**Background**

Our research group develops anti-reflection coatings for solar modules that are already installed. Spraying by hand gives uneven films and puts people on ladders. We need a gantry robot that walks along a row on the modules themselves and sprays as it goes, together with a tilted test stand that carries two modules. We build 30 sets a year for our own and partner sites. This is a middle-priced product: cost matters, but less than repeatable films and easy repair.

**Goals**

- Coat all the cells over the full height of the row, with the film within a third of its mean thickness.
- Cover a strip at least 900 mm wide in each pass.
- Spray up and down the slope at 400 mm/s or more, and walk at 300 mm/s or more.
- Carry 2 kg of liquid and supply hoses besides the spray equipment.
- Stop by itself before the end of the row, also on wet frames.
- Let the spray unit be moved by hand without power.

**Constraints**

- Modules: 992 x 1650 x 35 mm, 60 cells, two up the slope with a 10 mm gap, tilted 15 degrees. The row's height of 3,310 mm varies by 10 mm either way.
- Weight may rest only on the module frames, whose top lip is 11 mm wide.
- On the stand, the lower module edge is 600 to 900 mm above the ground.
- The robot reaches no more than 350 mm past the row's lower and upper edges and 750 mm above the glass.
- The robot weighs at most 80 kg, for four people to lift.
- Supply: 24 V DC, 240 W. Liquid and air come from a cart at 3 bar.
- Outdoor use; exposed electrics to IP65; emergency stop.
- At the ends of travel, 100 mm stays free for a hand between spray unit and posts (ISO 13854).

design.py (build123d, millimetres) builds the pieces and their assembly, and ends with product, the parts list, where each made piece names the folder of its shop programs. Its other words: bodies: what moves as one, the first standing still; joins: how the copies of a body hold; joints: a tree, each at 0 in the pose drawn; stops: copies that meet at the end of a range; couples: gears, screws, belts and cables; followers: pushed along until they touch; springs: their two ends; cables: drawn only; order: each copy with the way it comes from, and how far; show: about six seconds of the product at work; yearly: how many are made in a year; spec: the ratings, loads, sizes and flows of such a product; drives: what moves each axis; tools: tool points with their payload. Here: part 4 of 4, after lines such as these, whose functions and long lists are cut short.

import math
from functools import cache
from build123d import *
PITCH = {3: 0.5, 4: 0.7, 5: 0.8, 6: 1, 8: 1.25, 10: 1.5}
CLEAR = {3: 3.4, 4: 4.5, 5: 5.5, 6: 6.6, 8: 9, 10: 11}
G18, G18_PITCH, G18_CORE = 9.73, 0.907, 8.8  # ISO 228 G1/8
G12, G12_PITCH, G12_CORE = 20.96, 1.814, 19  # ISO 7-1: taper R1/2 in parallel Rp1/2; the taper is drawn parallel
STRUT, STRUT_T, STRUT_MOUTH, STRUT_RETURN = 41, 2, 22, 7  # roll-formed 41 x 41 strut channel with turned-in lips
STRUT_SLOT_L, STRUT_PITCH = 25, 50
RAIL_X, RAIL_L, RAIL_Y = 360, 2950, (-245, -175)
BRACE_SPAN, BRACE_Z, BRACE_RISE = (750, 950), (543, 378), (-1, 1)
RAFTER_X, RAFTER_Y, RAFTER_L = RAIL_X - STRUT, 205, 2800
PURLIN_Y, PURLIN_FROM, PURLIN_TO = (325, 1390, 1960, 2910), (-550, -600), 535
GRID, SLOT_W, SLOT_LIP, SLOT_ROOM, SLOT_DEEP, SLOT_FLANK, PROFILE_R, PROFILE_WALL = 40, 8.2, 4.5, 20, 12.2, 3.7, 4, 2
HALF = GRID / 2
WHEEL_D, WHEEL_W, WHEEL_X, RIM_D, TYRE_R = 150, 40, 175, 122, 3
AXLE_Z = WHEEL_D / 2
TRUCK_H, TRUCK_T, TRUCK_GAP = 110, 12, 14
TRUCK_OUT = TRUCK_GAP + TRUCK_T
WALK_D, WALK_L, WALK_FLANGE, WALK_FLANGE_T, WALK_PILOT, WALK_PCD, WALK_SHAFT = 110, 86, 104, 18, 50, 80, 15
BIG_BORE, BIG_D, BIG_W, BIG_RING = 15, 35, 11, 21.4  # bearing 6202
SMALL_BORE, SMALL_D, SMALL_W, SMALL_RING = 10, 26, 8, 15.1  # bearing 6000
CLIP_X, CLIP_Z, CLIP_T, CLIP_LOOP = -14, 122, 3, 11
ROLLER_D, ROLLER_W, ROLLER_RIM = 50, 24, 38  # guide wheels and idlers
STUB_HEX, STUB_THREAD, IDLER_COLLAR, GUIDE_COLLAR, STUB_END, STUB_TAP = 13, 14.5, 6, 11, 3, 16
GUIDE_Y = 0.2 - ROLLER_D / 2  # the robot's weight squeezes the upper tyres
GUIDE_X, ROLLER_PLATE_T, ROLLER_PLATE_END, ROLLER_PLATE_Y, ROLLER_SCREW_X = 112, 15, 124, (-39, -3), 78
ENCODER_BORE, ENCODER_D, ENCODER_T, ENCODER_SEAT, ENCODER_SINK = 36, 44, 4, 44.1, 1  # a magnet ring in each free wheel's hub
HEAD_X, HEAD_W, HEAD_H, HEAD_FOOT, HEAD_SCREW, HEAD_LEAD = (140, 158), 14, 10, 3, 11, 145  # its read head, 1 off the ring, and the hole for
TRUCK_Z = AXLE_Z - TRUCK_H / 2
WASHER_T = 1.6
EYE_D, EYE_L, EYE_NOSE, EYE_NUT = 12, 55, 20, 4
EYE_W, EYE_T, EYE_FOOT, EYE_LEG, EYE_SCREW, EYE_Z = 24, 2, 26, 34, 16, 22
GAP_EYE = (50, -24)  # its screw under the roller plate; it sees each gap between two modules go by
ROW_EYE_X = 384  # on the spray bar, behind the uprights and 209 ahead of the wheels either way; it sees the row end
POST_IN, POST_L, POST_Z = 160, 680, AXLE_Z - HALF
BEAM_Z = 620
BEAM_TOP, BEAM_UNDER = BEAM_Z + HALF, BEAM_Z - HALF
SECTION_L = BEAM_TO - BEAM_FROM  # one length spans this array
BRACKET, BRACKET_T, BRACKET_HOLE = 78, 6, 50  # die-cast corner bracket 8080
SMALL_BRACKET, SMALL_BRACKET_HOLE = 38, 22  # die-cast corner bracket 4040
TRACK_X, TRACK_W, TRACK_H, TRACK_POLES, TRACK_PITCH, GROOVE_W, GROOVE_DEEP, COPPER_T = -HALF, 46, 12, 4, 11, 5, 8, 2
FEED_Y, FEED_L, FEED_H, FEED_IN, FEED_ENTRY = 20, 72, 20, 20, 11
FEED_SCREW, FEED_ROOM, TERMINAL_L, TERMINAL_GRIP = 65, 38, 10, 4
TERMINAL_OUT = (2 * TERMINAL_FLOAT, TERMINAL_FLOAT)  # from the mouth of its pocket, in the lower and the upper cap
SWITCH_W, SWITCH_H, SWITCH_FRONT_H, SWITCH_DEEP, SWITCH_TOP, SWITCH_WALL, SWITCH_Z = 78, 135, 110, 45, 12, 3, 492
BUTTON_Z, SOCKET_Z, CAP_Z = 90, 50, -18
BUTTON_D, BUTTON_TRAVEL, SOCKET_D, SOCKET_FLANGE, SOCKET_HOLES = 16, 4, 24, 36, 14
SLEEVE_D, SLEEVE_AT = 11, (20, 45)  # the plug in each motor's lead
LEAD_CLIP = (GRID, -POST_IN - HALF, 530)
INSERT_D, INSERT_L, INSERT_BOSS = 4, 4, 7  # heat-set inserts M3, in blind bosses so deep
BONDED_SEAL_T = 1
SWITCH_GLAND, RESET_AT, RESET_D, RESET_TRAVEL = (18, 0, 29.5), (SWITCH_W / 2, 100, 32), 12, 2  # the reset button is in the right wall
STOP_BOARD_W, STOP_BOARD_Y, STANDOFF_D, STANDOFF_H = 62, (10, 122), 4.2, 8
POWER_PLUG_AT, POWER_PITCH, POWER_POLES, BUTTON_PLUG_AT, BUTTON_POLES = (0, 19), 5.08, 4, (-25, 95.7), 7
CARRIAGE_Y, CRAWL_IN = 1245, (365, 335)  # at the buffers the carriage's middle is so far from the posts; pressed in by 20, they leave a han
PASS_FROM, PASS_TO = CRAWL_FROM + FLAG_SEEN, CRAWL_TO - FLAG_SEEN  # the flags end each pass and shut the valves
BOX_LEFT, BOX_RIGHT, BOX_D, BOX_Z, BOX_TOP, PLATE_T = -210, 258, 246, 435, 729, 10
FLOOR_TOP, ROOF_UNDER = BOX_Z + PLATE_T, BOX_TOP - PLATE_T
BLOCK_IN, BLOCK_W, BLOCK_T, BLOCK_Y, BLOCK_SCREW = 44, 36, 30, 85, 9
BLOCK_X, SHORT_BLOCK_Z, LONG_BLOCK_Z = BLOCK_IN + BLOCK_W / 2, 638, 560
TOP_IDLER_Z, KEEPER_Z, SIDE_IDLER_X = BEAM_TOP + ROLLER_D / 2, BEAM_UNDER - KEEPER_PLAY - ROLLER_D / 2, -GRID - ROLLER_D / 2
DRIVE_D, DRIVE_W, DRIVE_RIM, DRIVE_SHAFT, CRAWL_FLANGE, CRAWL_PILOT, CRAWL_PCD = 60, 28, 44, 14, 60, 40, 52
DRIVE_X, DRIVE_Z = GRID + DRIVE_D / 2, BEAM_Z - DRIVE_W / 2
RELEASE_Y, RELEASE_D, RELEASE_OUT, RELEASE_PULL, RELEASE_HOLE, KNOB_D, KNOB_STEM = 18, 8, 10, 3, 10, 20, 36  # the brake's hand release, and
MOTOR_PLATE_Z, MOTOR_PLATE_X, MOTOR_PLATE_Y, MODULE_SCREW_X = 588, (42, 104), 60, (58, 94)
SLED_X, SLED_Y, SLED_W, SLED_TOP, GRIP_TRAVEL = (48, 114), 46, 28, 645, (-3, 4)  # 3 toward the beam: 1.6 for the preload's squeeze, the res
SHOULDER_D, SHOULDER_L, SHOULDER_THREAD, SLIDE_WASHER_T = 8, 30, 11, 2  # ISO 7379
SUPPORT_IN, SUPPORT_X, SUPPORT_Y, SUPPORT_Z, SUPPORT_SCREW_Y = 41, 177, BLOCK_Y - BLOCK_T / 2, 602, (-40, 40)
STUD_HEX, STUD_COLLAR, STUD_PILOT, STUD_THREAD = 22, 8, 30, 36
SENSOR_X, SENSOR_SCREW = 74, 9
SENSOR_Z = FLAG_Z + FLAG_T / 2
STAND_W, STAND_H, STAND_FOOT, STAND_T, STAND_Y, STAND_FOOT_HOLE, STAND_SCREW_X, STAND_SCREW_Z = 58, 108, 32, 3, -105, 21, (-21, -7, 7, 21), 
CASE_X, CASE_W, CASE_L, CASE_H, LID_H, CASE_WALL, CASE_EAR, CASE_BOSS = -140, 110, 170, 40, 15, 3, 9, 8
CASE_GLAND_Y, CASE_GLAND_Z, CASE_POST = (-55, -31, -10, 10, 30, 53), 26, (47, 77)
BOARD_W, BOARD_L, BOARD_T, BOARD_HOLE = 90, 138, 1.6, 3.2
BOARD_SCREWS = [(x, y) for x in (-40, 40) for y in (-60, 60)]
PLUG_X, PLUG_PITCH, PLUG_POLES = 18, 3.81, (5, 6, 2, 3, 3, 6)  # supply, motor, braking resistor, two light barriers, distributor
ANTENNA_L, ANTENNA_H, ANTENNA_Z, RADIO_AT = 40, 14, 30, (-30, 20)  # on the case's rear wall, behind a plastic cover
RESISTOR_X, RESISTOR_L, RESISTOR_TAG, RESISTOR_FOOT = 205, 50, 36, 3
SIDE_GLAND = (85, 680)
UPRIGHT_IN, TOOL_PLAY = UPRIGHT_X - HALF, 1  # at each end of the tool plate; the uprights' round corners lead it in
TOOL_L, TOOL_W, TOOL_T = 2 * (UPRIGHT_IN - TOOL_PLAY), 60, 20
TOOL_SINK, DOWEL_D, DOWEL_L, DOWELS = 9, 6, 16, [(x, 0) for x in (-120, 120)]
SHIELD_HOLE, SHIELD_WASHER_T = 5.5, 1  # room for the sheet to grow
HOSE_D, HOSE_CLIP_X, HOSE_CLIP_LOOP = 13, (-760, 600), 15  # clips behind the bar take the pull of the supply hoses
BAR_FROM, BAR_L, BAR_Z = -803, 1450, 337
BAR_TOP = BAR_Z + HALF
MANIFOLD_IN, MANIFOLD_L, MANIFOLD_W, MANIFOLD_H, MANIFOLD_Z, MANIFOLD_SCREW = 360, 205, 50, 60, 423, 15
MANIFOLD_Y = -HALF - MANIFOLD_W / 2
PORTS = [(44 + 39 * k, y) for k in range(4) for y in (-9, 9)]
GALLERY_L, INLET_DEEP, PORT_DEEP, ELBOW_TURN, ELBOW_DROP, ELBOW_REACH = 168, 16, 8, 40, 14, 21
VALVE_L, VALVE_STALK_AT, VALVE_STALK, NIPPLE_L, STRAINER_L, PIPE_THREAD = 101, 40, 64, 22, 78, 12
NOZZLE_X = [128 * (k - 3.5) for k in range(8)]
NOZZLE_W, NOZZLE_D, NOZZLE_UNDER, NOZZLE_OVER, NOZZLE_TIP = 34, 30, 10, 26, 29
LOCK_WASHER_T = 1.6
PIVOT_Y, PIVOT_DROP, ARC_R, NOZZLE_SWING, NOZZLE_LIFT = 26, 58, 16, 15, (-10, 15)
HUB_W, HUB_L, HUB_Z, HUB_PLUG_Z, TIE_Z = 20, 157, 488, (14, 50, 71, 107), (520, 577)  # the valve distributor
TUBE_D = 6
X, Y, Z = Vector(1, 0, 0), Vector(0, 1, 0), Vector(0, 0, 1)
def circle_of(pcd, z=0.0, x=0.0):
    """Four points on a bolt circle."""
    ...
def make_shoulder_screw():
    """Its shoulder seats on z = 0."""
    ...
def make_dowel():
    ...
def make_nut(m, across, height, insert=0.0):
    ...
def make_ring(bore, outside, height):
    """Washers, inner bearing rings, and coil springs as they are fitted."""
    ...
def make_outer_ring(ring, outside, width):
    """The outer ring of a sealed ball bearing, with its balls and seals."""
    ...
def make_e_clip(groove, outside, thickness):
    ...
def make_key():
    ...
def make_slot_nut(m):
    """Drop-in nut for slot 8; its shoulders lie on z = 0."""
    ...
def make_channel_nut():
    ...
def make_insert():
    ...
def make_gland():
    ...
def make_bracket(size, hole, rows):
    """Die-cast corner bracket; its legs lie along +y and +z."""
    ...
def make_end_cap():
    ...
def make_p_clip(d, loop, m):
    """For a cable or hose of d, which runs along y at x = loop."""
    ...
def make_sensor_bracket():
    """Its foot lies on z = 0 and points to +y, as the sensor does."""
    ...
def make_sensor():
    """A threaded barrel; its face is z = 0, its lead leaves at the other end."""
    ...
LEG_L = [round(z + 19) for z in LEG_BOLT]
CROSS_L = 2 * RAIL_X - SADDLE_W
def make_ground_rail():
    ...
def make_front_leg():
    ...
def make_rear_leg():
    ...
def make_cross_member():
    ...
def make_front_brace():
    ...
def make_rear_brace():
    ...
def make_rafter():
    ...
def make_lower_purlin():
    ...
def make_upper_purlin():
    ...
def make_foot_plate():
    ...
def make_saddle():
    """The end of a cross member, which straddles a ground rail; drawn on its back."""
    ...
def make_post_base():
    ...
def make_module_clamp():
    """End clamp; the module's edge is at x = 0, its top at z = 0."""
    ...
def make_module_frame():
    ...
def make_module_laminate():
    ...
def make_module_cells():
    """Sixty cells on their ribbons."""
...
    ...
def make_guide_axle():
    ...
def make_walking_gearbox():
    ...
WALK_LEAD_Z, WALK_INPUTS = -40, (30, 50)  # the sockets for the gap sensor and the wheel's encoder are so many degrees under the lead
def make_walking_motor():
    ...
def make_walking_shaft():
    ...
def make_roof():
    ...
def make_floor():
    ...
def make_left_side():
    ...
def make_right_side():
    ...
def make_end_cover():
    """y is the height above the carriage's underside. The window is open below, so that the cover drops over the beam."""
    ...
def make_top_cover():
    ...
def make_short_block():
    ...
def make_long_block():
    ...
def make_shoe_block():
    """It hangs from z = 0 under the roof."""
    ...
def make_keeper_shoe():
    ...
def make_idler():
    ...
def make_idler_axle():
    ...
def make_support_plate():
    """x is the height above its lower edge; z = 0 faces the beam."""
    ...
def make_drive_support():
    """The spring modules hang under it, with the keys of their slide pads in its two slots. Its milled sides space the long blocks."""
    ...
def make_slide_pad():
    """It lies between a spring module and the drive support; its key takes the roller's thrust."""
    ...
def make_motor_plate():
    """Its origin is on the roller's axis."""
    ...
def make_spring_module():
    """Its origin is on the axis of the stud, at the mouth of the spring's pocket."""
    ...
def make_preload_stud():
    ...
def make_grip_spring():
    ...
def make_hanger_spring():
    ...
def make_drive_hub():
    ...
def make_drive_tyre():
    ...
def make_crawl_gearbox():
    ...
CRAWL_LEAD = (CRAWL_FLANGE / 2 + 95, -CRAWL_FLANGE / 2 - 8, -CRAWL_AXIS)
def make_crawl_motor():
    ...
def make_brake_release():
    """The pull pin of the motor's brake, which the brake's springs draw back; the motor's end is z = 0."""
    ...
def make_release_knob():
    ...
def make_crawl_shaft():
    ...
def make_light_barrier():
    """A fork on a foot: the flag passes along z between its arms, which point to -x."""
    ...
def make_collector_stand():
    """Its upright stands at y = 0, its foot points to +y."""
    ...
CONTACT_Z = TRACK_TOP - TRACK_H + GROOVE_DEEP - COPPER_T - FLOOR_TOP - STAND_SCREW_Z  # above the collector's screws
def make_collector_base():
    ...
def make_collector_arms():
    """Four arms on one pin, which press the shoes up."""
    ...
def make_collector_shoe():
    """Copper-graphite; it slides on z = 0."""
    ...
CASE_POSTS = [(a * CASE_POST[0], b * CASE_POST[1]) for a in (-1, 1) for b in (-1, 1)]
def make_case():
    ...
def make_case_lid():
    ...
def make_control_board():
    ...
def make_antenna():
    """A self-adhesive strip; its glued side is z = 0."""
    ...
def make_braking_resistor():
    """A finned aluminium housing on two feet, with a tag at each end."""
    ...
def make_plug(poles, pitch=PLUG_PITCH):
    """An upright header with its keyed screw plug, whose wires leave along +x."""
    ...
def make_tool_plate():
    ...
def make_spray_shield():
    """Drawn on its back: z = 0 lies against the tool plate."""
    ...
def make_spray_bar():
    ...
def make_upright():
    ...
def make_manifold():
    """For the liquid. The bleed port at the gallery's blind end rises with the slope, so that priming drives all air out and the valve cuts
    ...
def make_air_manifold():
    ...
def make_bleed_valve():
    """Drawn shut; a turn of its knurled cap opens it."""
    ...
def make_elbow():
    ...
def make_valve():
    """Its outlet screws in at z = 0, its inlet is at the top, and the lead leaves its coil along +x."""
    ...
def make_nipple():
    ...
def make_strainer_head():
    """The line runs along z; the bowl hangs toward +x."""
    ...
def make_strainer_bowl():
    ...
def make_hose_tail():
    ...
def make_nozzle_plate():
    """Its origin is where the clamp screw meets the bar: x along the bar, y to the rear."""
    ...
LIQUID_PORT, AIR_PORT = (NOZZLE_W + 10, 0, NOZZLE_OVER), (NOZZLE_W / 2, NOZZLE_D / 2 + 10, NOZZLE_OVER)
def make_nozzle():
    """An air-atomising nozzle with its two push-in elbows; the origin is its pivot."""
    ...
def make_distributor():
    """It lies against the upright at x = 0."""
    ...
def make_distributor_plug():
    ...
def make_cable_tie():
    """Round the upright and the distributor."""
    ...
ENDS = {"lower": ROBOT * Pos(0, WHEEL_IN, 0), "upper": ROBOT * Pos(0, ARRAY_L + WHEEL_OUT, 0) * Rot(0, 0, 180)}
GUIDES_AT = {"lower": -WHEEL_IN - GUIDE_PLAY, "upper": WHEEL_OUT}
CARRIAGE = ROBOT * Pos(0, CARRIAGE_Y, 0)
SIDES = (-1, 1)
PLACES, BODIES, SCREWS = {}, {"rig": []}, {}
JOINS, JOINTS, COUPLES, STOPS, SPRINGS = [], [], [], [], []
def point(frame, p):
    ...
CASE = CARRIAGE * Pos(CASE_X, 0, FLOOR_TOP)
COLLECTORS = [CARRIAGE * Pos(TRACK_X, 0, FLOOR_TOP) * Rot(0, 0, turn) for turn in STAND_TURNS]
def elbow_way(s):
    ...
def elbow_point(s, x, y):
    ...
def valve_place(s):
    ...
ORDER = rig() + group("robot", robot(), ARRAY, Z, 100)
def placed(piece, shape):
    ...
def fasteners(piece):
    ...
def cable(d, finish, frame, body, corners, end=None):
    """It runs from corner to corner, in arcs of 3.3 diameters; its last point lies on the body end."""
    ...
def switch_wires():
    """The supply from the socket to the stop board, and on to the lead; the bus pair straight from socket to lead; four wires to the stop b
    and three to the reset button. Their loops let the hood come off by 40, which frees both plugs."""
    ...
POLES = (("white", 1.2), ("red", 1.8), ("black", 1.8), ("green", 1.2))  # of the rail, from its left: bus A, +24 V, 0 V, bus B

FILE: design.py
def post_cables():
    """The lead from the switch box to the rail, each walking motor's from the rail down a slot of its post, and those of its gap sensor and wheel encoder.
    The upper lead slides in its feed cap with the terminals, and its free bend takes that up."""
    entry, level, back, x = -FEED_Y - FEED_IN - FEED_ROOM - 4, BEAM_UNDER - FEED_H / 2, -POST_IN - GRID, SWITCH_GLAND[0]
    out, held = back - SWITCH_GLAND[2], (GRID + 5, LEAD_CLIP[1] - CLIP_LOOP)
    cables = [cable(6, "#8c2a20 plastic", ENDS["lower"], "walk", [
        (x, out, SWITCH_Z + 12), (x, out, SWITCH_Z - 48), (54, back - 4, SWITCH_Z - 48), (*held, LEAD_CLIP[2] - 25), (*held, LEAD_CLIP[2] + 14), (49, back + 5, 568), (49, back + 4, 685), (54, -140, 685),
        (54, -134, level), (TRACK_X + FEED_ENTRY, -130, level), (TRACK_X + FEED_ENTRY, entry, level)])]
    for frame, turned_round, entries, out in zip(ENDS.values(), (1, -1), (SIDES, SIDES[1:]), TERMINAL_OUT):
        clamp = FEED_ROOM + 8 - out - TERMINAL_L
        for s in entries:
            for pole, (colour, d), up in zip(POLE_X, POLES, (0.8, 0.5, -0.5, -0.8)):
                start, end = turned_round * TRACK_X + s * FEED_ENTRY, turned_round * (TRACK_X + pole)
                cables.append(cable(d, colour + " plastic", frame, "walk", [(x, entry + y, level + up) for x, y in ((start, 0), (start, 7), (end, 19), (end, clamp))]))
    clip, lead = (CLIP_X - CLIP_LOOP, -TRUCK_OUT - 5), (WALK_D / 2 + 7 - WHEEL_X, WALK_LEAD_Z - TRUCK_OUT, AXLE_Z)
    loops = [(-70, -76, 225), (-24, -78, 268), (4, -70, 222), (*clip, 160)], [(-93, -60, 160), (*clip, 160)]
    for s, frame, loop in zip(SIDES, ENDS.values(), loops):
        slot, feed = (s * HALF, -POST_IN - 7), s * (HALF + FEED_ENTRY)
        cables.append(cable(6, "black rubber", frame, "walk", [
            lead, (-93, lead[1], AXLE_Z), *loop, (*clip, 99), (-6, -84, 104), (0, -146, 168), (s * HALF, -150, 215),
            (*slot, 260), (*slot, 530), (s * HALF, -146, 558), (feed, -134, level), (feed, entry, level)]))
        rise = Vector(-93, lead[1], AXLE_Z)
        cables.append(cable(SLEEVE_D, "#d8a818 plastic", frame, "walk", [rise + (Vector(loop[0]) - rise).normalized() * up for up in SLEEVE_AT]))
    gap, encoder = ([Vector(-WHEEL_X, lead[1], AXLE_Z) + X.rotate(Axis.Y, turn) * (WALK_D / 2 + 5 + out) for out in (28, 0)] for turn in WALK_INPUTS)
    for end, frame in ENDS.items():
        tail = Vector(GAP_EYE[0], GAP_EYE[1] - EYE_SCREW + EYE_NOSE - EYE_L + GUIDES_AT[end], TRUCK_Z - ROLLER_PLATE_T - EYE_Z)
        cables += [cable(3, "black rubber", frame, "walk", [tail, tail - Y * 14, (40, tail.Y - 14, 28), (-40, -76, 28), *gap]),
                   cable(3, "black rubber", frame, "walk", [(HEAD_LEAD, -TRUCK_GAP, AXLE_Z), (HEAD_LEAD, -38, AXLE_Z), (60, -38, 48), (-50, -38, 48), (-85, -66, 8), *encoder])]
    return cables


def carriage_cables():
    """From the board's six plugs through the glands, and from the distributor to the valves and the row-end sensors."""
    z, plug, out = FLOOR_TOP + CASE_GLAND_Z, CASE_X + PLUG_X + 5, CASE_X + CASE_W / 2 + 45
    supply, motor, dump, front, rear, valves = CASE_GLAND_Y
    lead = Vector(CRAWL_LEAD) + (DRIVE_X, 0, MOTOR_PLATE_Z)
    fork = Vector(0, STAND_Y + 44, 62)
    run = lambda d, corners, end=None: cable(d, "black rubber", CARRIAGE, "crawl", corners, end)
    near, far = (Vector(TRACK_X, s * fork.Y, FLOOR_TOP + fork.Z) for s in (1, -1))
    cables = [run(6, [(plug, supply, z), (TRACK_X, supply, z), near]), run(6, [near, far]),
              run(6, [(plug, motor, z), (0, motor, z), (60, -70, z), (150, -90, z), (lead.X, -90, lead.Z), lead], "grip")]
    split = Vector(RESISTOR_X - 45, 0, FLOOR_TOP + 8)
    cables += [run(6, [(plug, dump, z), (10, dump, z), (70, 0, split.Z), split]),
               *(run(2, [split + Y * s, split + (10, s, 0), split + (22, s * RESISTOR_TAG, 0), split + (44, s * RESISTOR_TAG, 0)]) for s in SIDES),
               cable(1.2, "grey plastic", CASE, "crawl", [(*RADIO_AT, CASE_BOSS + BOARD_T), (*RADIO_AT, ANTENNA_Z), (0, 60, ANTENNA_Z), (0, CASE_L / 2 - CASE_WALL - 0.8, ANTENNA_Z)])]
    for x in POLE_X:  # each collector's four leads
        shoe = Vector(x, STAND_Y + 61, STAND_SCREW_Z + CONTACT_Z - 12)
        corners = [fork + X * x / 10, fork + (x / 10, 2, 8), shoe + (5, 0, -40), shoe + (5, 0, -12), shoe + (2.5, 0, 4)]
        cables += [cable(2.4, "black rubber", place, "crawl", corners) for place in COLLECTORS]
    for s, y in zip(SIDES, (front, rear)):
        side = s * (BLOCK_Y + BLOCK_T / 2 + 9)
        cables.append(run(4, [(plug, y, z), (out, y, z), (-10, y, FLOOR_TOP + 4), (30, y, FLOOR_TOP + 4), (100, side, FLOOR_TOP + 4), (100, side, SENSOR_Z), (SENSOR_X + 4, side, SENSOR_Z)]))
    (y, top), hub = SIDE_GLAND, UPRIGHT_IN - HUB_W / 2
    cables.append(run(6, [(plug, valves, z), (0, valves, z), (60, y, z), (205, y, z), (205, y, top), (BOX_RIGHT + 38, y, top), (300, y - 18, 730), (328, 28, 735), (hub, 0, 695), (hub, 0, HUB_Z + HUB_L)]))
    stalk, socket, (low, high, right, left) = MANIFOLD_IN + MANIFOLD_L + VALVE_STALK_AT, UPRIGHT_IN - HUB_W - 22, (HUB_Z + up for up in HUB_PLUG_Z)
    eye, tail, between = HALF + EYE_Z, BAR_Z + EYE_SCREW - EYE_NOSE + EYE_L, BOX_Z - TOOL_T / 2
    cables += [run(4, [(socket, 0, right), (297, 0, right), (297, eye, right - 10), (ROW_EYE_X, eye, low), (ROW_EYE_X, eye, tail)]),
               run(4, [(socket, 0, left), (297, 0, left), (297, 80, left - 25), (297, 80, between), (-260, 80, between), (-330, eye, between), (-ROW_EYE_X, eye, between), (-ROW_EYE_X, eye, tail)])]
    return cables + [run(4, [(socket, 0, low), (275, 0, low), (275, -42, low - 25), (275, -42, BAR_Z), (235, -12, BAR_Z), (40 - stalk, -12, BAR_Z), (-stalk, MANIFOLD_Y, BAR_Z),
                             (-stalk, MANIFOLD_Y, MANIFOLD_Z - VALVE_STALK)]),
                     run(4, [(socket, 0, high), (297, 0, high), (297, 58, high - 25), (297, 58, MANIFOLD_Z), (stalk, 58, MANIFOLD_Z), (stalk, MANIFOLD_Y + VALVE_STALK, MANIFOLD_Z)])]


def tubes(s):
    """Eight tubes from a manifold: along the front of the bar, over it, and down into the nozzles. Liquid (s = -1) runs above air."""
    port, level = (LIQUID_PORT, BOX_Z - TOOL_T - 9) if s < 0 else (AIR_PORT, BAR_TOP + 31)
    ports = sorted(PORTS, key=lambda p: (p[0], -p[1]))
    detours = {0: (-330, 17), 6: (298, 0), 7: (310, -13)} if s < 0 else {0: (330, 0), 6: (-212, 0), 7: (-224, -13)}  # where it crosses, and how far aside it passes the next nozzle or sensor
    out = []
    for k, ((x, y), nozzle) in enumerate(zip(ports, NOZZLE_X[::-s])):
        start, lane = elbow_point(s, x, y) - Z * ELBOW_DROP, MANIFOLD_Y - 29 - (TUBE_D + 0.5) * k
        mouth = Vector(nozzle - NOZZLE_W / 2, HALF + PIVOT_Y, BAR_Z - PIVOT_DROP) + port
        cross, aside = detours.get(k, (mouth.X, 0))
        corners, z = [start + elbow_way(s) * 8, start + elbow_way(s) * ((lane - start.Y) / elbow_way(s).Y)], start.Z
        if k > 1:
            sag, z = 4 * (k % 2) + 2 * k, level
            corners += [(s * (330 + 6 * k), lane, start.Z - sag), (s * (230 + 10 * (k % 3)), lane, z)]
        corners.append((cross, lane, z))
        if k in detours:
            corners += [(cross, mouth.Y + aside, z)] + ([(mouth.X + math.copysign(45, cross - mouth.X), mouth.Y + aside, z)] if aside else [])
        out.append(cable(TUBE_D, "clear", CARRIAGE, "crawl", corners + [(mouth.X, mouth.Y, z), mouth - Z * 14], f"nozzle {NOZZLE_X.index(nozzle) + 1} angle"))
    return out


CABLES = switch_wires() + post_cables() + carriage_cables() + tubes(-1) + tubes(1)


if __name__ == "__main__":
    assembly = Compound(children=[
        *placed("Foot plate", make_foot_plate()),  # Foot plate
        *placed("Ground rail", make_ground_rail()),  # Ground rail
        *placed("Channel nut", make_channel_nut()),  # Channel nut
        *placed("Cross member", make_cross_member()),  # Cross member
        *placed("Saddle", make_saddle()),  # Saddle
        *placed("Post base", make_post_base()),  # Post base
        *placed("Front leg", make_front_leg()),  # Front leg
        *placed("Rear leg", make_rear_leg()),  # Rear leg
        *placed("Nut M10", make_nut(10, 16, 8.4)),  # Nut M10
        *placed("Front brace", make_front_brace()),  # Front brace
        *placed("Rear brace", make_rear_brace()),  # Rear brace
        *placed("Crush sleeve", make_ring(CLEAR[10], 20, STRUT - 2 * STRUT_T)),  # Crush sleeve
        *placed("Rafter", make_rafter()),  # Rafter
        *placed("Washer M10", make_ring(10.5, 20, 2)),  # Washer M10
        *placed("Lower purlin", make_lower_purlin()),  # Lower purlin
        *placed("Upper purlin", make_upper_purlin()),  # Upper purlin
        *placed("Module frame", make_module_frame()),  # Module frame
        *placed("Module laminate", make_module_laminate()),  # Module laminate
        *placed("Module cells", make_module_cells()),  # Module cells
        *placed("Module clamp", make_module_clamp()),  # Module clamp
        *placed("Beam section", make_beam_section()),  # Beam section
        *placed("Slot nut M6", make_slot_nut(6)),  # Slot nut M6
        *placed("Rail hanger", make_rail_hanger()),  # Rail hanger
        *placed("Conductor rail", make_conductor_rail()),  # Conductor rail
        *placed("Conductor", make_conductor()),  # Conductor
        *placed("Roof", make_roof()),  # Roof
        *placed("Short block", make_short_block()),  # Short block
        *placed("Long block", make_long_block()),  # Long block
        *placed("Idler axle", make_idler_axle()),  # Idler axle
        *placed("Idler", make_idler()),  # Idler
        *placed("Bearing 6000 outer ring", make_outer_ring(SMALL_RING, SMALL_D, SMALL_W)),  # Bearing 6000 outer ring
        *placed("Bearing 6000 inner ring", make_ring(SMALL_BORE, SMALL_RING, SMALL_W)),  # Bearing 6000 inner ring
        *placed("Spacer 6000", make_ring(SMALL_BORE + 0.1, SMALL_BORE + 4, ROLLER_W - 2 * SMALL_W)),  # Spacer 6000
        *placed("E-clip 8", make_e_clip(8, 16, 1)),  # E-clip 8
        *placed("Light barrier", make_light_barrier()),  # Light barrier
        *placed("Shoe block", make_shoe_block()),  # Shoe block
        *placed("Keeper shoe", make_keeper_shoe()),  # Keeper shoe
        *placed("End washer M6", make_ring(6.6, 22, 2)),  # End washer M6
        *placed("Motor plate", make_motor_plate()),  # Motor plate
        *placed("Crawl gearbox", make_crawl_gearbox()),  # Crawl gearbox
        *placed("Crawl motor", make_crawl_motor()),  # Crawl motor
        *placed("Crawl shaft", make_crawl_shaft()),  # Crawl shaft
        *placed("Brake release", make_brake_release()),  # Brake release
        *placed("Release knob", make_release_knob()),  # Release knob
        *placed("Key", make_key()),  # Key
        *placed("Drive hub", make_drive_hub()),  # Drive hub
        *placed("Drive tyre", make_drive_tyre()),  # Drive tyre
        *placed("Spring module", make_spring_module()),  # Spring module
        *placed("Grip spring", make_grip_spring()),  # Grip spring
        *placed("Support plate", make_support_plate()),  # Support plate
        *placed("Preload stud", make_preload_stud()),  # Preload stud
        *placed("Thin nut M10", make_nut(10, 16, 5)),  # Thin nut M10
        *placed("Drive support", make_drive_support()),  # Drive support
        *placed("Washer M6", make_ring(6.4, 12, WASHER_T)),  # Washer M6
        *placed("Hanger spring", make_hanger_spring()),  # Hanger spring
        *placed("Lock nut M6", make_nut(6, 10, 5.2, 1.8)),  # Lock nut M6
        *placed("Left side", make_left_side()),  # Left side
        *placed("Right side", make_right_side()),  # Right side
        *placed("Gland", make_gland()),  # Gland
        *placed("Control board", make_control_board()),  # Control board
        *placed("Plug 5 poles", make_plug(5)),  # Plug 5 poles
        *placed("Plug 3 poles", make_plug(3)),  # Plug 3 poles
        *placed("Floor", make_floor()),  # Floor
        *placed("Case", make_case()),  # Case
        *placed("Gland nut", make_nut(12, 15, 4)),  # Gland nut
        *placed("Case lid", make_case_lid()),  # Case lid
        *placed("Collector stand", make_collector_stand()),  # Collector stand
        *placed("Collector base", make_collector_base()),  # Collector base
        *placed("Collector arms", make_collector_arms()),  # Collector arms
        *placed("Collector shoe", make_collector_shoe()),  # Collector shoe
        *placed("Slot nut M8", make_slot_nut(8)),  # Slot nut M8
        *placed("Buffer", make_buffer()),  # Buffer
        *placed("End stop", make_end_stop()),  # End stop
        *placed("Feed cap", make_feed_cap()),  # Feed cap
        *placed("Feed terminal", make_feed_terminal()),  # Feed terminal
        *placed("Sensor flag", make_sensor_flag()),  # Sensor flag
        *placed("Post", make_post()),  # Post
        *placed("Slot nut M5", make_slot_nut(5)),  # Slot nut M5

        *placed("Truck plate", make_truck_plate()),  # Truck plate
        *placed("Walking gearbox", make_walking_gearbox()),  # Walking gearbox
        *placed("Walking motor", make_walking_motor()),  # Walking motor
        *placed("Walking shaft", make_walking_shaft()),  # Walking shaft
        *placed("Driven hub", make_driven_hub()),  # Driven hub
        *placed("Wheel tyre", make_wheel_tyre()),  # Wheel tyre
        *placed("Free hub", make_free_hub()),  # Free hub
        *placed("Encoder ring", make_ring(ENCODER_BORE, ENCODER_D, ENCODER_T)),  # Encoder ring
        *placed("Encoder head", make_encoder_head()),  # Encoder head
        *placed("Wheel axle", make_wheel_axle()),  # Wheel axle
        *placed("End washer M8", make_ring(9, 28, 3)),  # End washer M8
        *placed("Bearing 6202 outer ring", make_outer_ring(BIG_RING, BIG_D, BIG_W)),  # Bearing 6202 outer ring
        *placed("Bearing 6202 inner ring", make_ring(BIG_BORE, BIG_RING, BIG_W)),  # Bearing 6202 inner ring
        *placed("Spacer 6202", make_ring(BIG_BORE + 0.1, BIG_BORE + 5, WHEEL_W - 2 * BIG_W)),  # Spacer 6202
        *placed("E-clip 12", make_e_clip(12, 23, 1.3)),  # E-clip 12
        *placed("Angle bracket", make_angle_bracket()),  # Angle bracket
        *placed("Roller plate", make_roller_plate()),  # Roller plate
        *placed("Skid pad", make_skid_pad()),  # Skid pad
        *placed("Guide axle", make_guide_axle()),  # Guide axle
        *placed("Guide hub", make_guide_hub()),  # Guide hub
        *placed("Guide tyre", make_guide_tyre()),  # Guide tyre
        *placed("Cable clip", make_p_clip(6, CLIP_LOOP, 5)),  # Cable clip
        *placed("Base profile", make_base_profile()),  # Base profile
        *placed("Gauge shim", make_gauge_shim()),  # Gauge shim
        *placed("Corner plate", make_corner_plate()),  # Corner plate
        *placed("Corner bracket", make_bracket(BRACKET, BRACKET_HOLE, (-HALF, HALF))),  # Corner bracket
        *placed("Tee plate", make_tee_plate()),  # Tee plate
        *placed("Upright", make_upright()),  # Upright
        *placed("Spray bar", make_spray_bar()),  # Spray bar
        *placed("Manifold", make_manifold()),  # Manifold
        *placed("Air manifold", make_air_manifold()),  # Air manifold
        *placed("Bleed valve", make_bleed_valve()),  # Bleed valve
        *placed("Elbow", make_elbow()),  # Elbow
        *placed("Valve", make_valve()),  # Valve
        *placed("Nipple", make_nipple()),  # Nipple
        *placed("Strainer head", make_strainer_head()),  # Strainer head
        *placed("Strainer bowl", make_strainer_bowl()),  # Strainer bowl
        *placed("Hose tail", make_hose_tail()),  # Hose tail
        *placed("End cap", make_end_cap()),  # End cap
        *placed("Nozzle plate", make_nozzle_plate()),  # Nozzle plate
        *placed("Lock washer M5", make_ring(5.1, 8.8, LOCK_WASHER_T)),  # Lock washer M5
        *placed("Nozzle", make_nozzle()),  # Nozzle
        *placed("Tool plate", make_tool_plate()),  # Tool plate
        *placed("Small bracket", make_bracket(SMALL_BRACKET, SMALL_BRACKET_HOLE, (0,))),  # Small bracket
        *placed("Distributor", make_distributor()),  # Distributor
        *placed("Distributor plug", make_distributor_plug()),  # Distributor plug
        *placed("Cable tie", make_cable_tie()),  # Cable tie
        *placed("Spray shield", make_spray_shield()),  # Spray shield
        *placed("Washer M4", make_ring(4.3, 12, SHIELD_WASHER_T)),  # Washer M4
        *placed("Switch box", make_switch_box()),  # Switch box
        *placed("Stop button body", make_stop_button_body()),  # Stop button body
        *placed("Stop button head", make_stop_button_head()),  # Stop button head
        *placed("Panel nut", make_nut(BUTTON_D, 19, 2.5)),  # Panel nut
        *placed("Power socket", make_power_socket()),  # Power socket
        *placed("Dust cap", make_dust_cap()),  # Dust cap
        *placed("Switch box back", make_switch_box_back()),  # Switch box back
        *placed("Standoff M3", make_ring(3, STANDOFF_D, STANDOFF_H)),  # Standoff M3
        *placed("Switch box gasket", make_switch_box_gasket()),  # Switch box gasket
        *placed("Bonded seal M6", make_ring(6.7, 11, BONDED_SEAL_T)),  # Bonded seal M6
        *placed("Insert M3", make_insert()),  # Insert M3
        *placed("Stop board", make_stop_board()),  # Stop board
        *placed("Power plug", make_plug(POWER_POLES, POWER_PITCH)),  # Power plug
        *placed("Plug 7 poles", make_plug(7)),  # Plug 7 poles
        *placed("Reset button body", make_reset_button_body()),  # Reset button body
        *placed("Reset button head", make_reset_button_head()),  # Reset button head
        *placed("Reset nut", make_nut(RESET_D, 14, 2)),  # Reset nut
        *placed("Slide pad", make_slide_pad()),  # Slide pad
        *placed("Slide washer", make_ring(8.4, 24, SLIDE_WASHER_T)),  # Slide washer
        *placed("Shoulder screw", make_shoulder_screw()),  # Shoulder screw
        *placed("Plug 6 poles", make_plug(6)),  # Plug 6 poles
        *placed("Plug 2 poles", make_plug(2)),  # Plug 2 poles
        *placed("Antenna", make_antenna()),  # Antenna
        *placed("Braking resistor", make_braking_resistor()),  # Braking resistor
        *placed("Dowel", make_dowel()),  # Dowel
        *placed("Sensor bracket", make_sensor_bracket()),  # Sensor bracket
        *placed("Gap sensor", make_sensor()),  # Gap sensor
        *placed("Row-end sensor", make_sensor()),  # Row-end sensor
        *placed("Sensor nut", make_nut(EYE_D, 17, EYE_NUT)),  # Sensor nut
        *placed("Hose clip", make_p_clip(HOSE_D, HOSE_CLIP_LOOP, 6)),  # Hose clip
        *placed("Post tie", make_post_tie()),  # Post tie
        *placed("End cover", make_end_cover()),  # End cover
        *placed("Top cover", make_top_cover()),  # Top cover
        *fasteners("Countersunk screw M4x20"),  # Countersunk screw M4x20
        *fasteners("Countersunk screw M5x20"),  # Countersunk screw M5x20
        *fasteners("Countersunk screw M6x16"),  # Countersunk screw M6x16
        *fasteners("Countersunk screw M6x20"),  # Countersunk screw M6x20
        *fasteners("Cap screw M5x12"),  # Cap screw M5x12
        *fasteners("Cap screw M5x20"),  # Cap screw M5x20
        *fasteners("Cap screw M5x40"),  # Cap screw M5x40
        *fasteners("Cap screw M6x20"),  # Cap screw M6x20
        *fasteners("Cap screw M6x30"),  # Cap screw M6x30
        *fasteners("Cap screw M10x20"),  # Cap screw M10x20
        *fasteners("Cap screw M10x35"),  # Cap screw M10x35
        *fasteners("Cap screw M10x100"),  # Cap screw M10x100
        *fasteners("Button screw M3x6"),  # Button screw M3x6
        *fasteners("Button screw M3x8"),  # Button screw M3x8
        *fasteners("Button screw M3x10"),  # Button screw M3x10
        *fasteners("Button screw M4x8"),  # Button screw M4x8
        *fasteners("Button screw M4x12"),  # Button screw M4x12
        *fasteners("Button screw M4x25"),  # Button screw M4x25
        *fasteners("Button screw M5x12"),  # Button screw M5x12
        *fasteners("Button screw M5x16"),  # Button screw M5x16
        *fasteners("Button screw M6x12"),  # Button screw M6x12
        *fasteners("Button screw M6x16"),  # Button screw M6x16
        *fasteners("Button screw M6x30"),  # Button screw M6x30
        *fasteners("Button screw M6x60"),  # Button screw M6x60
        *fasteners("Button screw M8x16"),  # Button screw M8x16
        *fasteners("Button screw M8x20"),  # Button screw M8x20
        *fasteners("Button screw M8x35"),  # Button screw M8x35
        *fasteners("Button screw M8x60"),  # Button screw M8x60
    ])


def made(piece, material, finish, **more):
    return {piece: {"folder": piece.lower().replace(" ", "_"), "material": material, "finish": finish, **more}}


def bought(piece, name, finish=None, material=None, grams=None, threads=(), **more):
    entry = {"bought": name, "finish": finish, "material": material, "grams": grams, "threads": list(threads), **more}
    return {piece: {key: value for key, value in entry.items() if value}}


def thread(d, start, toward, length, male=False, pitch=None):
    return {"male": male, "d": d, "pitch": pitch or PITCH[d], "from": list(Vector(start)), "to": list(Vector(start) + toward * length)}


PLATE, PROFILE, SHEET, GALVANISED, STAINLESS = "aluminium 6061-T6", "aluminium 6063-T6", "aluminium 5052-H32", "galvanised steel DX51D", "stainless steel 303"
POLYURETHANE = "rubber"  # cast polyurethane, 90 Shore A
SILVER, BLACK, RED = "anodised aluminium", "black plastic", "#c8141e plastic"
MODULE = "framed solar module 270 W, 60 cells, 1650 x 992 x 35"
WALK_MOTOR = "brushless pancake gear motor 110 mm, 24 V 60 W, planetary 70:1, 43 rpm, 10.6 N m, with encoder, RS-485 driver with watchdog, torque limit and two sensor inputs, 0.1 N m power-off brake and lip seal, IP65"
CRAWL_MOTOR = "servo gear motor 60 mm, 24 V 100 W, right-angle planetary 20:1, 150 rpm, 5.7 N m, 900 N radial, with encoder, RS-485 driver and 1.3 N m power-off brake with sprung hand release, IP65"
TRACK, FEED = "conductor rail, 4 poles, 35 A, cut to length", "end feed with sliding screw terminals for the 4-pole conductor rail, 35 A"
STOP_BUTTON = "latching red mushroom stop switch, M16, head 30, twist to release, two breaking contacts, 24 V 3 A, IP65"
RESET_BUTTON = "momentary push button, M12, one changeover contact, 24 V 1 A, IP67"
ENCODER = "magnetic ring encoder, ring 44 x 36, 256 pulses, read head 24 V with lead, IP67"
SOCKET = "circular panel socket 24 mm with square flange and dust cap, 4 pins, 25 A, IP67"
COLLECTOR_NAME, STRAINER = "sprung current collector, 4 poles, 15 A", "line strainer Rp1/2, 100 mesh, with bowl"
ENCLOSURE, DISTRIBUTOR = "flanged enclosure IP66, 170 x 110 x 55, with knock-outs for M12 glands", "M12 distributor box, 4 ports, 24 V, with its plugs, IP67"

PIECES = {}
for entry in [
    *(made(piece, GALVANISED, "zinc steel") for piece in ("Foot plate", "Saddle")),
    *(made(piece, PROFILE, SILVER) for piece in ("Post", "Base profile", "Spray bar", "Upright", "Angle bracket", "End stop")),
    *(made(piece, PLATE, SILVER) for piece in ("Truck plate", "Roller plate", "Driven hub", "Free hub", "Guide hub", "Roof", "Floor", "Left side", "Right side", "Motor plate",
                                               "Drive support", "Spring module", "Tool plate", "Short block", "Long block", "Support plate", "Shoe block")),
    *(made(piece, SHEET, SILVER) for piece in ("Tee plate", "Corner plate", "Collector stand", "Sensor flag", "Sensor bracket", "Gauge shim", "Switch box back")),
    *(made(piece, "PC", BLACK) for piece in ("End cover", "Top cover")),  # UV-proof sheet, which lets the radio through
    *(made(piece, STAINLESS, "stainless steel") for piece in ("Wheel axle", "Drive hub", "Guide axle", "Idler axle", "Preload stud")),
    *(made(piece, POLYURETHANE, RED) for piece in ("Wheel tyre", "Guide tyre", "Drive tyre")),
    *(made(piece, "stainless steel 304", "stainless steel") for piece in ("Nozzle plate", "Grip spring", "Hanger spring")),
    *(made(piece, PLATE, "#8d9092 paint") for piece in ("Manifold", "Air manifold")),
    made("Spray shield", "PET", "#d4d8e4 plastic", flexible=True), made("Skid pad", "rubber EPDM", "grey rubber"), made("Switch box gasket", "foam", "black rubber"),
    *(made(piece, "acetal (POM)", "white plastic") for piece in ("Keeper shoe", "Idler", "Slide pad")),
    made("Switch box", "ASA", "#b4b8a8 plastic"), *(made(piece, "FR4", "green") for piece in ("Control board", "Stop board")),
    *(bought(piece, f"{standard} M{m}x{length}", "stainless steel", "stainless steel 304") for piece, (standard, m, length) in SCREWS.items()),
    bought("Nut M10", "ISO4032 M10"), bought("Thin nut M10", "ISO4035 M10"), bought("Lock nut M6", "ISO7040 M6"), bought("Washer M6", "ISO7089 M6"), bought("Washer M10", "ISO7089 M10"),
    bought("E-clip 8", "DIN6799 8"), bought("E-clip 12", "DIN6799 12"), bought("Gland", "GLAND M12", BLACK),
    *(bought(f"Bearing {size} {ring} ring", f"sealed ball bearing {size}-2RS, {bore} x {d} x {width}", "steel", "bearing steel 100Cr6")
      for size, bore, d, width in ((6000, SMALL_BORE, SMALL_D, SMALL_W), (6202, BIG_BORE, BIG_D, BIG_W)) for ring in ("inner", "outer")),
    *(bought(f"End washer M{m}", f"large washer DIN440 M{m}", "stainless steel", "stainless steel 304") for m in (6, 8)),
    *(bought(f"Slot nut M{m}", f"T-slot nut for profile, slot 8, M{m}, drop-in with ball, stainless", "stainless steel", "stainless steel 304", 13, [thread(m, (0, 0, 1.2), -Z, 7.6)]) for m in (5, 6, 8)),
    *(bought(f"Spacer {size}", f"bearing spacer ring, bore {bore}, {length} long, steel", "steel", "steel C45")
      for size, bore, length in ((6000, SMALL_BORE, ROLLER_W - 2 * SMALL_W), (6202, BIG_BORE, WHEEL_W - 2 * BIG_W))),
    bought("Key", "parallel key DIN6885 A 5 x 5 x 20, steel C45", "steel", "steel C45", 3.7),
    bought("Gland nut", "lock nut M12x1.5 for cable glands", BLACK, "PA6", 1, [thread(12, (0, 0, 0), Z, 4, pitch=1.5)]),
    bought("Channel nut", "strut channel nut M10 with toothed grooves", "zinc steel", "mild steel", 33, [thread(10, (0, 0, 0), -Z, 8)]),
    *(bought(piece, f"slotted strut channel 41 x 41 x 2, galvanised, cut to {length}", "zinc steel", GALVANISED) for piece, length in (
        ("Ground rail", RAIL_L), ("Cross member", CROSS_L), ("Front brace", BRACE_SPAN[0] + STRUT_PITCH), ("Rear brace", BRACE_SPAN[1] + STRUT_PITCH),
        ("Lower purlin", PURLIN_TO - PURLIN_FROM[0]), ("Upper purlin", PURLIN_TO - PURLIN_FROM[1]))),
    *(bought(piece, f"slotted strut channel 41 x 41 x 2, galvanised, cut to {length} and cross-drilled for M10", "zinc steel", GALVANISED) for piece, length in zip(("Front leg", "Rear leg"), LEG_L)),
    bought("Rafter", f"strut channel 41 x 41 x 2, slotted on three sides, galvanised, cut to {RAFTER_L}", "zinc steel", GALVANISED),
    bought("Post base", "strut channel post base 41 x 41, hot-dip galvanised", "zinc steel", "mild steel", 910),
    bought("Module clamp", "module end clamp for 35 mm frames", SILVER, PROFILE, 38),
    bought("Module frame", MODULE, "#d8d6d0 paint", PROFILE, 2500), bought("Module laminate", MODULE, "white plastic", "glass", 15000),
    bought("Module cells", MODULE, "#141c40 plastic", "glass", 700),
    bought("Beam section", f"slotted profile 40 x 80 heavy, slot 8, anodised, cut to {SECTION_L}", SILVER, PROFILE),
    bought("Corner bracket", "die-cast corner bracket 8080 for slot 8", SILVER, "aluminium A380", 240),
    bought("Small bracket", "die-cast corner bracket 4040 for slot 8", SILVER, "aluminium A380", 50),
    bought("End cap", "profile end cap 40 x 40 with barbed pin", BLACK, "PA6", 6), bought("Cable clip", "P-clip nylon 6 mm", BLACK, "PA6", 1),
    *(bought(piece, "UV-proof cable tie, 4.8 wide, nylon", BLACK, "PA6", 1.6) for piece in ("Cable tie", "Post tie")),
    bought("Hose clip", "lined P-clip 13 mm, stainless, for M6", "stainless steel", "stainless steel 304", 10), bought("Dowel", f"ISO2338 {DOWEL_D}x{DOWEL_L}"),
    bought("Shoulder screw", "shoulder screw 8 x 30, M6, ISO 7379, stainless", "stainless steel", "stainless steel 304", 19, [thread(6, (0, 0, 0), -Z, SHOULDER_THREAD, True)]),
    bought("Slide washer", "large washer DIN9021 M8, nylon", "white plastic", "PA6"),
    *(bought(piece, name, "chrome", "brass", 30, [thread(EYE_D, (0, 0, 0), -Z, EYE_L - 5, True, 1)]) for piece, name in (
        ("Row-end sensor", "ultrasonic sensor M12 with a taught window of 300 to 345 mm, 24 V, NPN, on while it sees the glass there, with lead, IP67"),
        ("Gap sensor", "photoelectric sensor M12 with background suppression, 5 to 80 mm, 24 V, with lead, IP67"))),
    bought("Sensor nut", "flat nut M12x1, 17 across flats, nickel-plated brass", "chrome", "brass", 4.5, [thread(EYE_D, (0, 0, 0), Z, EYE_NUT, pitch=1)]),
    bought("Braking resistor", "wirewound resistor 15 ohm 50 W in aluminium housing", "aluminium", "aluminium", 32),
    bought("Antenna", "self-adhesive antenna 2.4 GHz with U.FL lead", BLACK, "FR4", 1),
    bought("Buffer", "rubber buffer 25 x 30, one stud M6", "black rubber", "rubber NR", 26, [thread(6, (0, 0, 0), -Z, 14, True)]),
    bought("Conductor rail", TRACK, "#ff6a14 plastic", "PVC", 1500), bought("Conductor", TRACK, "copper", "copper", 300),
    bought("Rail hanger", "hanger clip for the 4-pole conductor rail", BLACK, "PA6", 10), bought("Feed cap", FEED, BLACK, "PA6", 45),
    bought("Feed terminal", FEED, "brass", "brass", 3.5), bought("Collector shoe", COLLECTOR_NAME, "copper", "copper", 10),
    bought("Collector base", COLLECTOR_NAME, "grey plastic", "PA6-GF30", 110, [thread(5, (x, 0, 0), Y, 10) for x in STAND_SCREW_X]),
    bought("Collector arms", COLLECTOR_NAME, BLACK, "PA6-GF30", 50),
    bought("Walking gearbox", WALK_MOTOR, "aluminium", "steel", 800, [thread(6, p, -Z, 12) for p in circle_of(WALK_PCD)]),
    bought("Walking motor", WALK_MOTOR, "black paint", "steel", 1850),
    bought("Walking shaft", WALK_MOTOR, "steel", "steel C45", 139, [thread(6, (0, 0, TRUCK_OUT + WHEEL_W - 0.5), -Z, 16)]),
    bought("Crawl gearbox", CRAWL_MOTOR, "aluminium", "steel", 1400, [thread(5, p, -Z, 12) for p in circle_of(CRAWL_PCD)]),
    bought("Crawl motor", CRAWL_MOTOR, "black paint", "steel", 1300),
    bought("Crawl shaft", CRAWL_MOTOR, "steel", "steel C45", 77, [thread(6, (0, 0, DRIVE_Z - MOTOR_PLATE_Z + DRIVE_W - 0.5), -Z, 16)]),
    bought("Brake release", CRAWL_MOTOR, "steel", "steel C45", 7, [thread(5, (0, 0, RELEASE_OUT), -Z, 10)]),
    bought("Release knob", "ball knob 20 on a stainless stem with M5 stud", RED, "PA6", 14, [thread(5, (0, 0, 0), -Z, 8, True)]),
    bought("Encoder ring", "magnet ring for the " + ENCODER, BLACK, "ferrite", 8), bought("Encoder head", ENCODER, "grey plastic", "PA6", 12),
    bought("Light barrier", "fork light barrier 7 mm, 24 V, NPN, with lead", BLACK, "PC", 20),
    bought("Case", ENCLOSURE, "light grey plastic", "PC", 175, [*(thread(3, (x, y, CASE_BOSS), -Z, 7) for x, y in BOARD_SCREWS), *(thread(4, (x, y, CASE_H), -Z, 12) for x, y in CASE_POSTS)]),
    bought("Case lid", "lid with seal for the " + ENCLOSURE, "light grey plastic", "PC", 95),
    bought("Stop button body", STOP_BUTTON, BLACK, "PA6", 12, [thread(BUTTON_D, (0, 0, 0), -Z, 10, True, 1)]), bought("Stop button head", STOP_BUTTON, RED, "PA6", 7),
    bought("Panel nut", "flat nut M16x1, 19 across flats, nickel-plated brass", "chrome", "brass", 2.4, [thread(BUTTON_D, (0, 0, 0), Z, 2.5, pitch=1)]),
    bought("Insert M3", f"INSERT M3x{INSERT_L}"), bought("Standoff M3", f"STANDOFF M3x{STANDOFF_H}"),
    bought("Bonded seal M6", "bonded sealing washer M6, 6.7 x 11 x 1, stainless", "stainless steel", "stainless steel 304"),
    bought("Reset button body", RESET_BUTTON, "chrome", "brass", 8, [thread(RESET_D, (0, 0, 0), -Z, 10, True, 0.75)]), bought("Reset button head", RESET_BUTTON, "blue plastic", "PA6", 0.5),
    bought("Reset nut", "flat nut M12x0.75, 14 across flats, nickel-plated brass", "chrome", "brass", 1, [thread(RESET_D, (0, 0, 0), Z, 2, pitch=0.75)]),
    bought("Washer M4", "large washer DIN9021 M4", "stainless steel", "stainless steel 304"),
    bought("Lock washer M5", "spring lock washer DIN7980 M5, stainless", "stainless steel", "stainless steel 304"),
    bought("Crush sleeve", "spacer sleeve 20 x 11 x 37 for strut channel, galvanised", "zinc steel", "mild steel"),
    bought("Power socket", SOCKET, "chrome", "zinc", 60, [thread(3, (x, y - SOCKET_Z, 0), Z, 3) for x, y, _ in SOCKET_SCREWS]), bought("Dust cap", SOCKET, "black rubber", "rubber EPDM", 12),
    *(bought(f"Plug {poles} poles", f"pluggable terminal block 3.81 mm, {poles} poles, 8 A, upright header with coded screw plug", "green plastic", "PA6", poles) for poles in {*PLUG_POLES, BUTTON_POLES}),
    bought("Power plug", f"pluggable terminal block {POWER_PITCH} mm, {POWER_POLES} poles, 16 A, upright header with coded screw plug", "green plastic", "PA6", 8),
    bought("Bleed valve", "manual bleed valve G1/8 with O-ring and knurled cap", "stainless steel", "stainless steel 303", 20, [thread(G18, (0, 0, 0), -Z, 6, True, G18_PITCH)]),
    bought("Valve", "solenoid valve 2/2, Rp1/2 in, R1/2 out, 24 V 6 W, closed at rest, IP65", BLACK, "PP-GF30", 260,
           [thread(G12, (0, 0, 0), -Z, PIPE_THREAD, True, G12_PITCH), thread(G12, (0, 0, VALVE_L), -Z, 15, pitch=G12_PITCH)]),
    bought("Nipple", "double nipple R1/2", "white plastic", "PP", 17, [thread(G12, (0, 0, z), toward, PIPE_THREAD, True, G12_PITCH) for z, toward in ((0, -Z), (NIPPLE_L, Z))]),
    bought("Strainer head", STRAINER, BLACK, "PP", 80, [thread(G12, (0, 0, z), toward, 14, pitch=G12_PITCH) for z, toward in ((0, Z), (STRAINER_L, -Z))]),
    bought("Strainer bowl", STRAINER, "#c4c2bc plastic", "PA6", 60),
    bought("Hose tail", "hose tail R1/2 for 8 mm hose", "stainless steel", "stainless steel 304", 38, [thread(G12, (0, 0, 0), -Z, 10, True, G12_PITCH)]),
    bought("Elbow", "push-in elbow G1/8 for 6 mm tube, with O-ring, solvent-proof", BLACK, "PBT", 13, [thread(G18, (0, 0, 0), -Z, 6, True, G18_PITCH)]),
    bought("Nozzle", "air-atomising nozzle with twin flat-fan cap, two fans 70 x 8 degrees that lean 50 and 30 degrees, 10 ml/min, with drip stop and two push-in elbows", "stainless steel", "stainless steel 303", 210, [thread(5, (0, 0, z), X, 10) for z in (0, ARC_R)]),
    bought("Distributor", DISTRIBUTOR, "#b4a818 plastic", "PA6", 190), bought("Distributor plug", DISTRIBUTOR, BLACK, "PA6", 12),
]:
    PIECES.update(entry)

for piece, threads in {
    "Guide axle": [thread(8, (0, 0, 0), -Z, STUB_THREAD, True)], "Idler axle": [thread(8, (0, 0, 0), -Z, STUB_THREAD, True)],
    "Preload stud": [thread(10, (0, 0, 0), -Z, STUD_THREAD, True)],
    "Roller plate": [thread(8, (s * GUIDE_X, GUIDE_Y, 0), Z, ROLLER_PLATE_T) for s in SIDES],
    "Short block": [thread(8, (BLOCK_W / 2, 0, TOP_IDLER_Z - ROOF_UNDER), -X, STUB_TAP), thread(8, (SIDE_IDLER_X + BLOCK_X, 0, SHORT_BLOCK_Z - ROOF_UNDER), Z, STUB_TAP)],
    "Long block": [thread(8, (-BLOCK_W / 2, 0, z - ROOF_UNDER), X, STUB_TAP) for z in (TOP_IDLER_Z, KEEPER_Z)],
    "Support plate": [thread(10, (BEAM_Z - SUPPORT_Z, s * SLED_Y, 0), Z, PLATE_T) for s in SIDES],
}.items():
    PIECES[piece]["threads"] = threads

product = {
    "name": "Spray-coating gantry robot for solar modules, on its test rig",
    "yearly": 30,
    "pieces": PIECES,
    "bodies": BODIES,
    "joins": JOINS,
    "joints": JOINTS,
    "stops": STOPS,
    "couples": COUPLES,
    "springs": SPRINGS,
    "followers": [{"joint": "grip", "between": ["Drive tyre-1", "Beam section-1"], "toward": -1}],
    # Crawl: 5.7 N m on a roller of 60; its peak, at 7 A, stays under the 340 N at which the roller slips (700 N of preload less 130 of the sled's friction).
    # Walk: two motors in step, 10.6 N m each on wheels of 150; the lower one is named for both
    #   One wheel of each truck is driven, so the tyres pass less: each driver's torque is limited to what its wheel carries (50 N on the light truck, 130 on the heavy one),
    #   and both ramp at 0.3 m/s2, which with rolling asks 5 % of a truck's load, where a wet frame gives 9 %.
    #   Each truck's way is read at its free wheel, which doesn't slip, and evened at every gap between modules; the controller slows the truck that leads, and a lag of 20 stops both.
    "drives": [{"joint": "walk", "by": ["Walking motor-1", "Walking shaft-1"], "rated": 280, "peak": 380, "speed": 335, "brake": True},
               {"joint": "crawl", "by": ["Crawl motor-1", "Crawl shaft-1"], "rated": 190, "peak": 270, "speed": 470, "brake": True}],
    "tools": [{"on": "Spray bar-1", "at": point(CARRIAGE, (0, HALF + PIVOT_Y, BAR_Z - PIVOT_DROP - NOZZLE_TIP)), "payload_kg": 2}],  # liquid and supply hoses
    # Rails: 24 V, 9 A at most (walk and crawl take turns) from the supply cart's battery: socket, stop board (10 A fuse, two relays in series, soft start), conductor rail.
    #   24 V, 8 A peak from two collectors side by side to the control board, fused there at 7.5 A, and at 2 A for brake, valves, sensors and the converter (3.3 V, 1 A).
    #   If both shoes of a pole lift, 1000 uF keep brake, valves and sensors up for 15 ms, and 330 uF behind a diode of their own keep the controller up for 150 ms.
    #   The crawl motor alone lies behind the blocking diodes; the 30 W that it returns downhill go through the chopper Q4, at 30 V, into the braking resistor: 2 x 0.75 from J3.
    # Walking motors: drivers built in, 4 A peak each, on the bus with their encoders; 2 x 1 and a pair from the feed cap at each end, through a plug.
    #   Each driver works its own brake, reads its gap sensor (3 x 0.14) and its free wheel's encoder (4 x 0.14), and stops when the bus is silent for 50 ms.
    # Crawl motor: driver built in, 7 A peak, on the bus with its encoder; brake 0.3 A on output Q1; 2 x 1, 2 x 0.25 and a pair from J2.
    # Light barriers: inputs J4 and J5, 3 x 0.25. Valves, 0.25 A each on outputs Q2 and Q3, and the two row-end inputs: from J6 through the distributor, 6 x 0.34.
    # Stop button: each of its two contacts breaks the coil of one force-guided relay, 50 mA; 4 x 0.25 to J2 of the stop board. Either relay cuts the rail and shorts it through
    #   3.3 ohm, which brakes the coasting walking motors until their brakes fall. The controller reads the rail, and after 8 ms without it drops brake and valves and notes its place.
    # Reset button: 3 x 0.25 to J2. Only it pulls the relays in again, from a capacitor that charges through both relays' break contacts: a welded relay bars the start.
    "cables": CABLES,
    "order": ORDER,
    "show": [{"move": {"crawl": PASS_TO - CARRIAGE_Y}, "seconds": 2}, {"move": {"walk": 190}, "seconds": 1},
             {"move": {"crawl": PASS_FROM - CARRIAGE_Y}, "seconds": 3}, {"move": {"walk": 0}, "seconds": 1}, {"move": {"crawl": 0}, "seconds": 1.2}],
    "spec": {"grams": 165000, "volts": 24, "watts": 240,
             "flows": [{"of": medium, "bar": 3, "bore": 4, "in": point(valve_place(s), (0, 0, VALVE_L + inline + 14)),
                        "out": point(CARRIAGE, elbow_point(s, *PORTS[0]) - Z * ELBOW_DROP + elbow_way(s) * (ELBOW_REACH - 3))}
                       for s, medium, inline in zip(SIDES, ("water", "air"), (NIPPLE_L + STRAINER_L, 0))]},
}
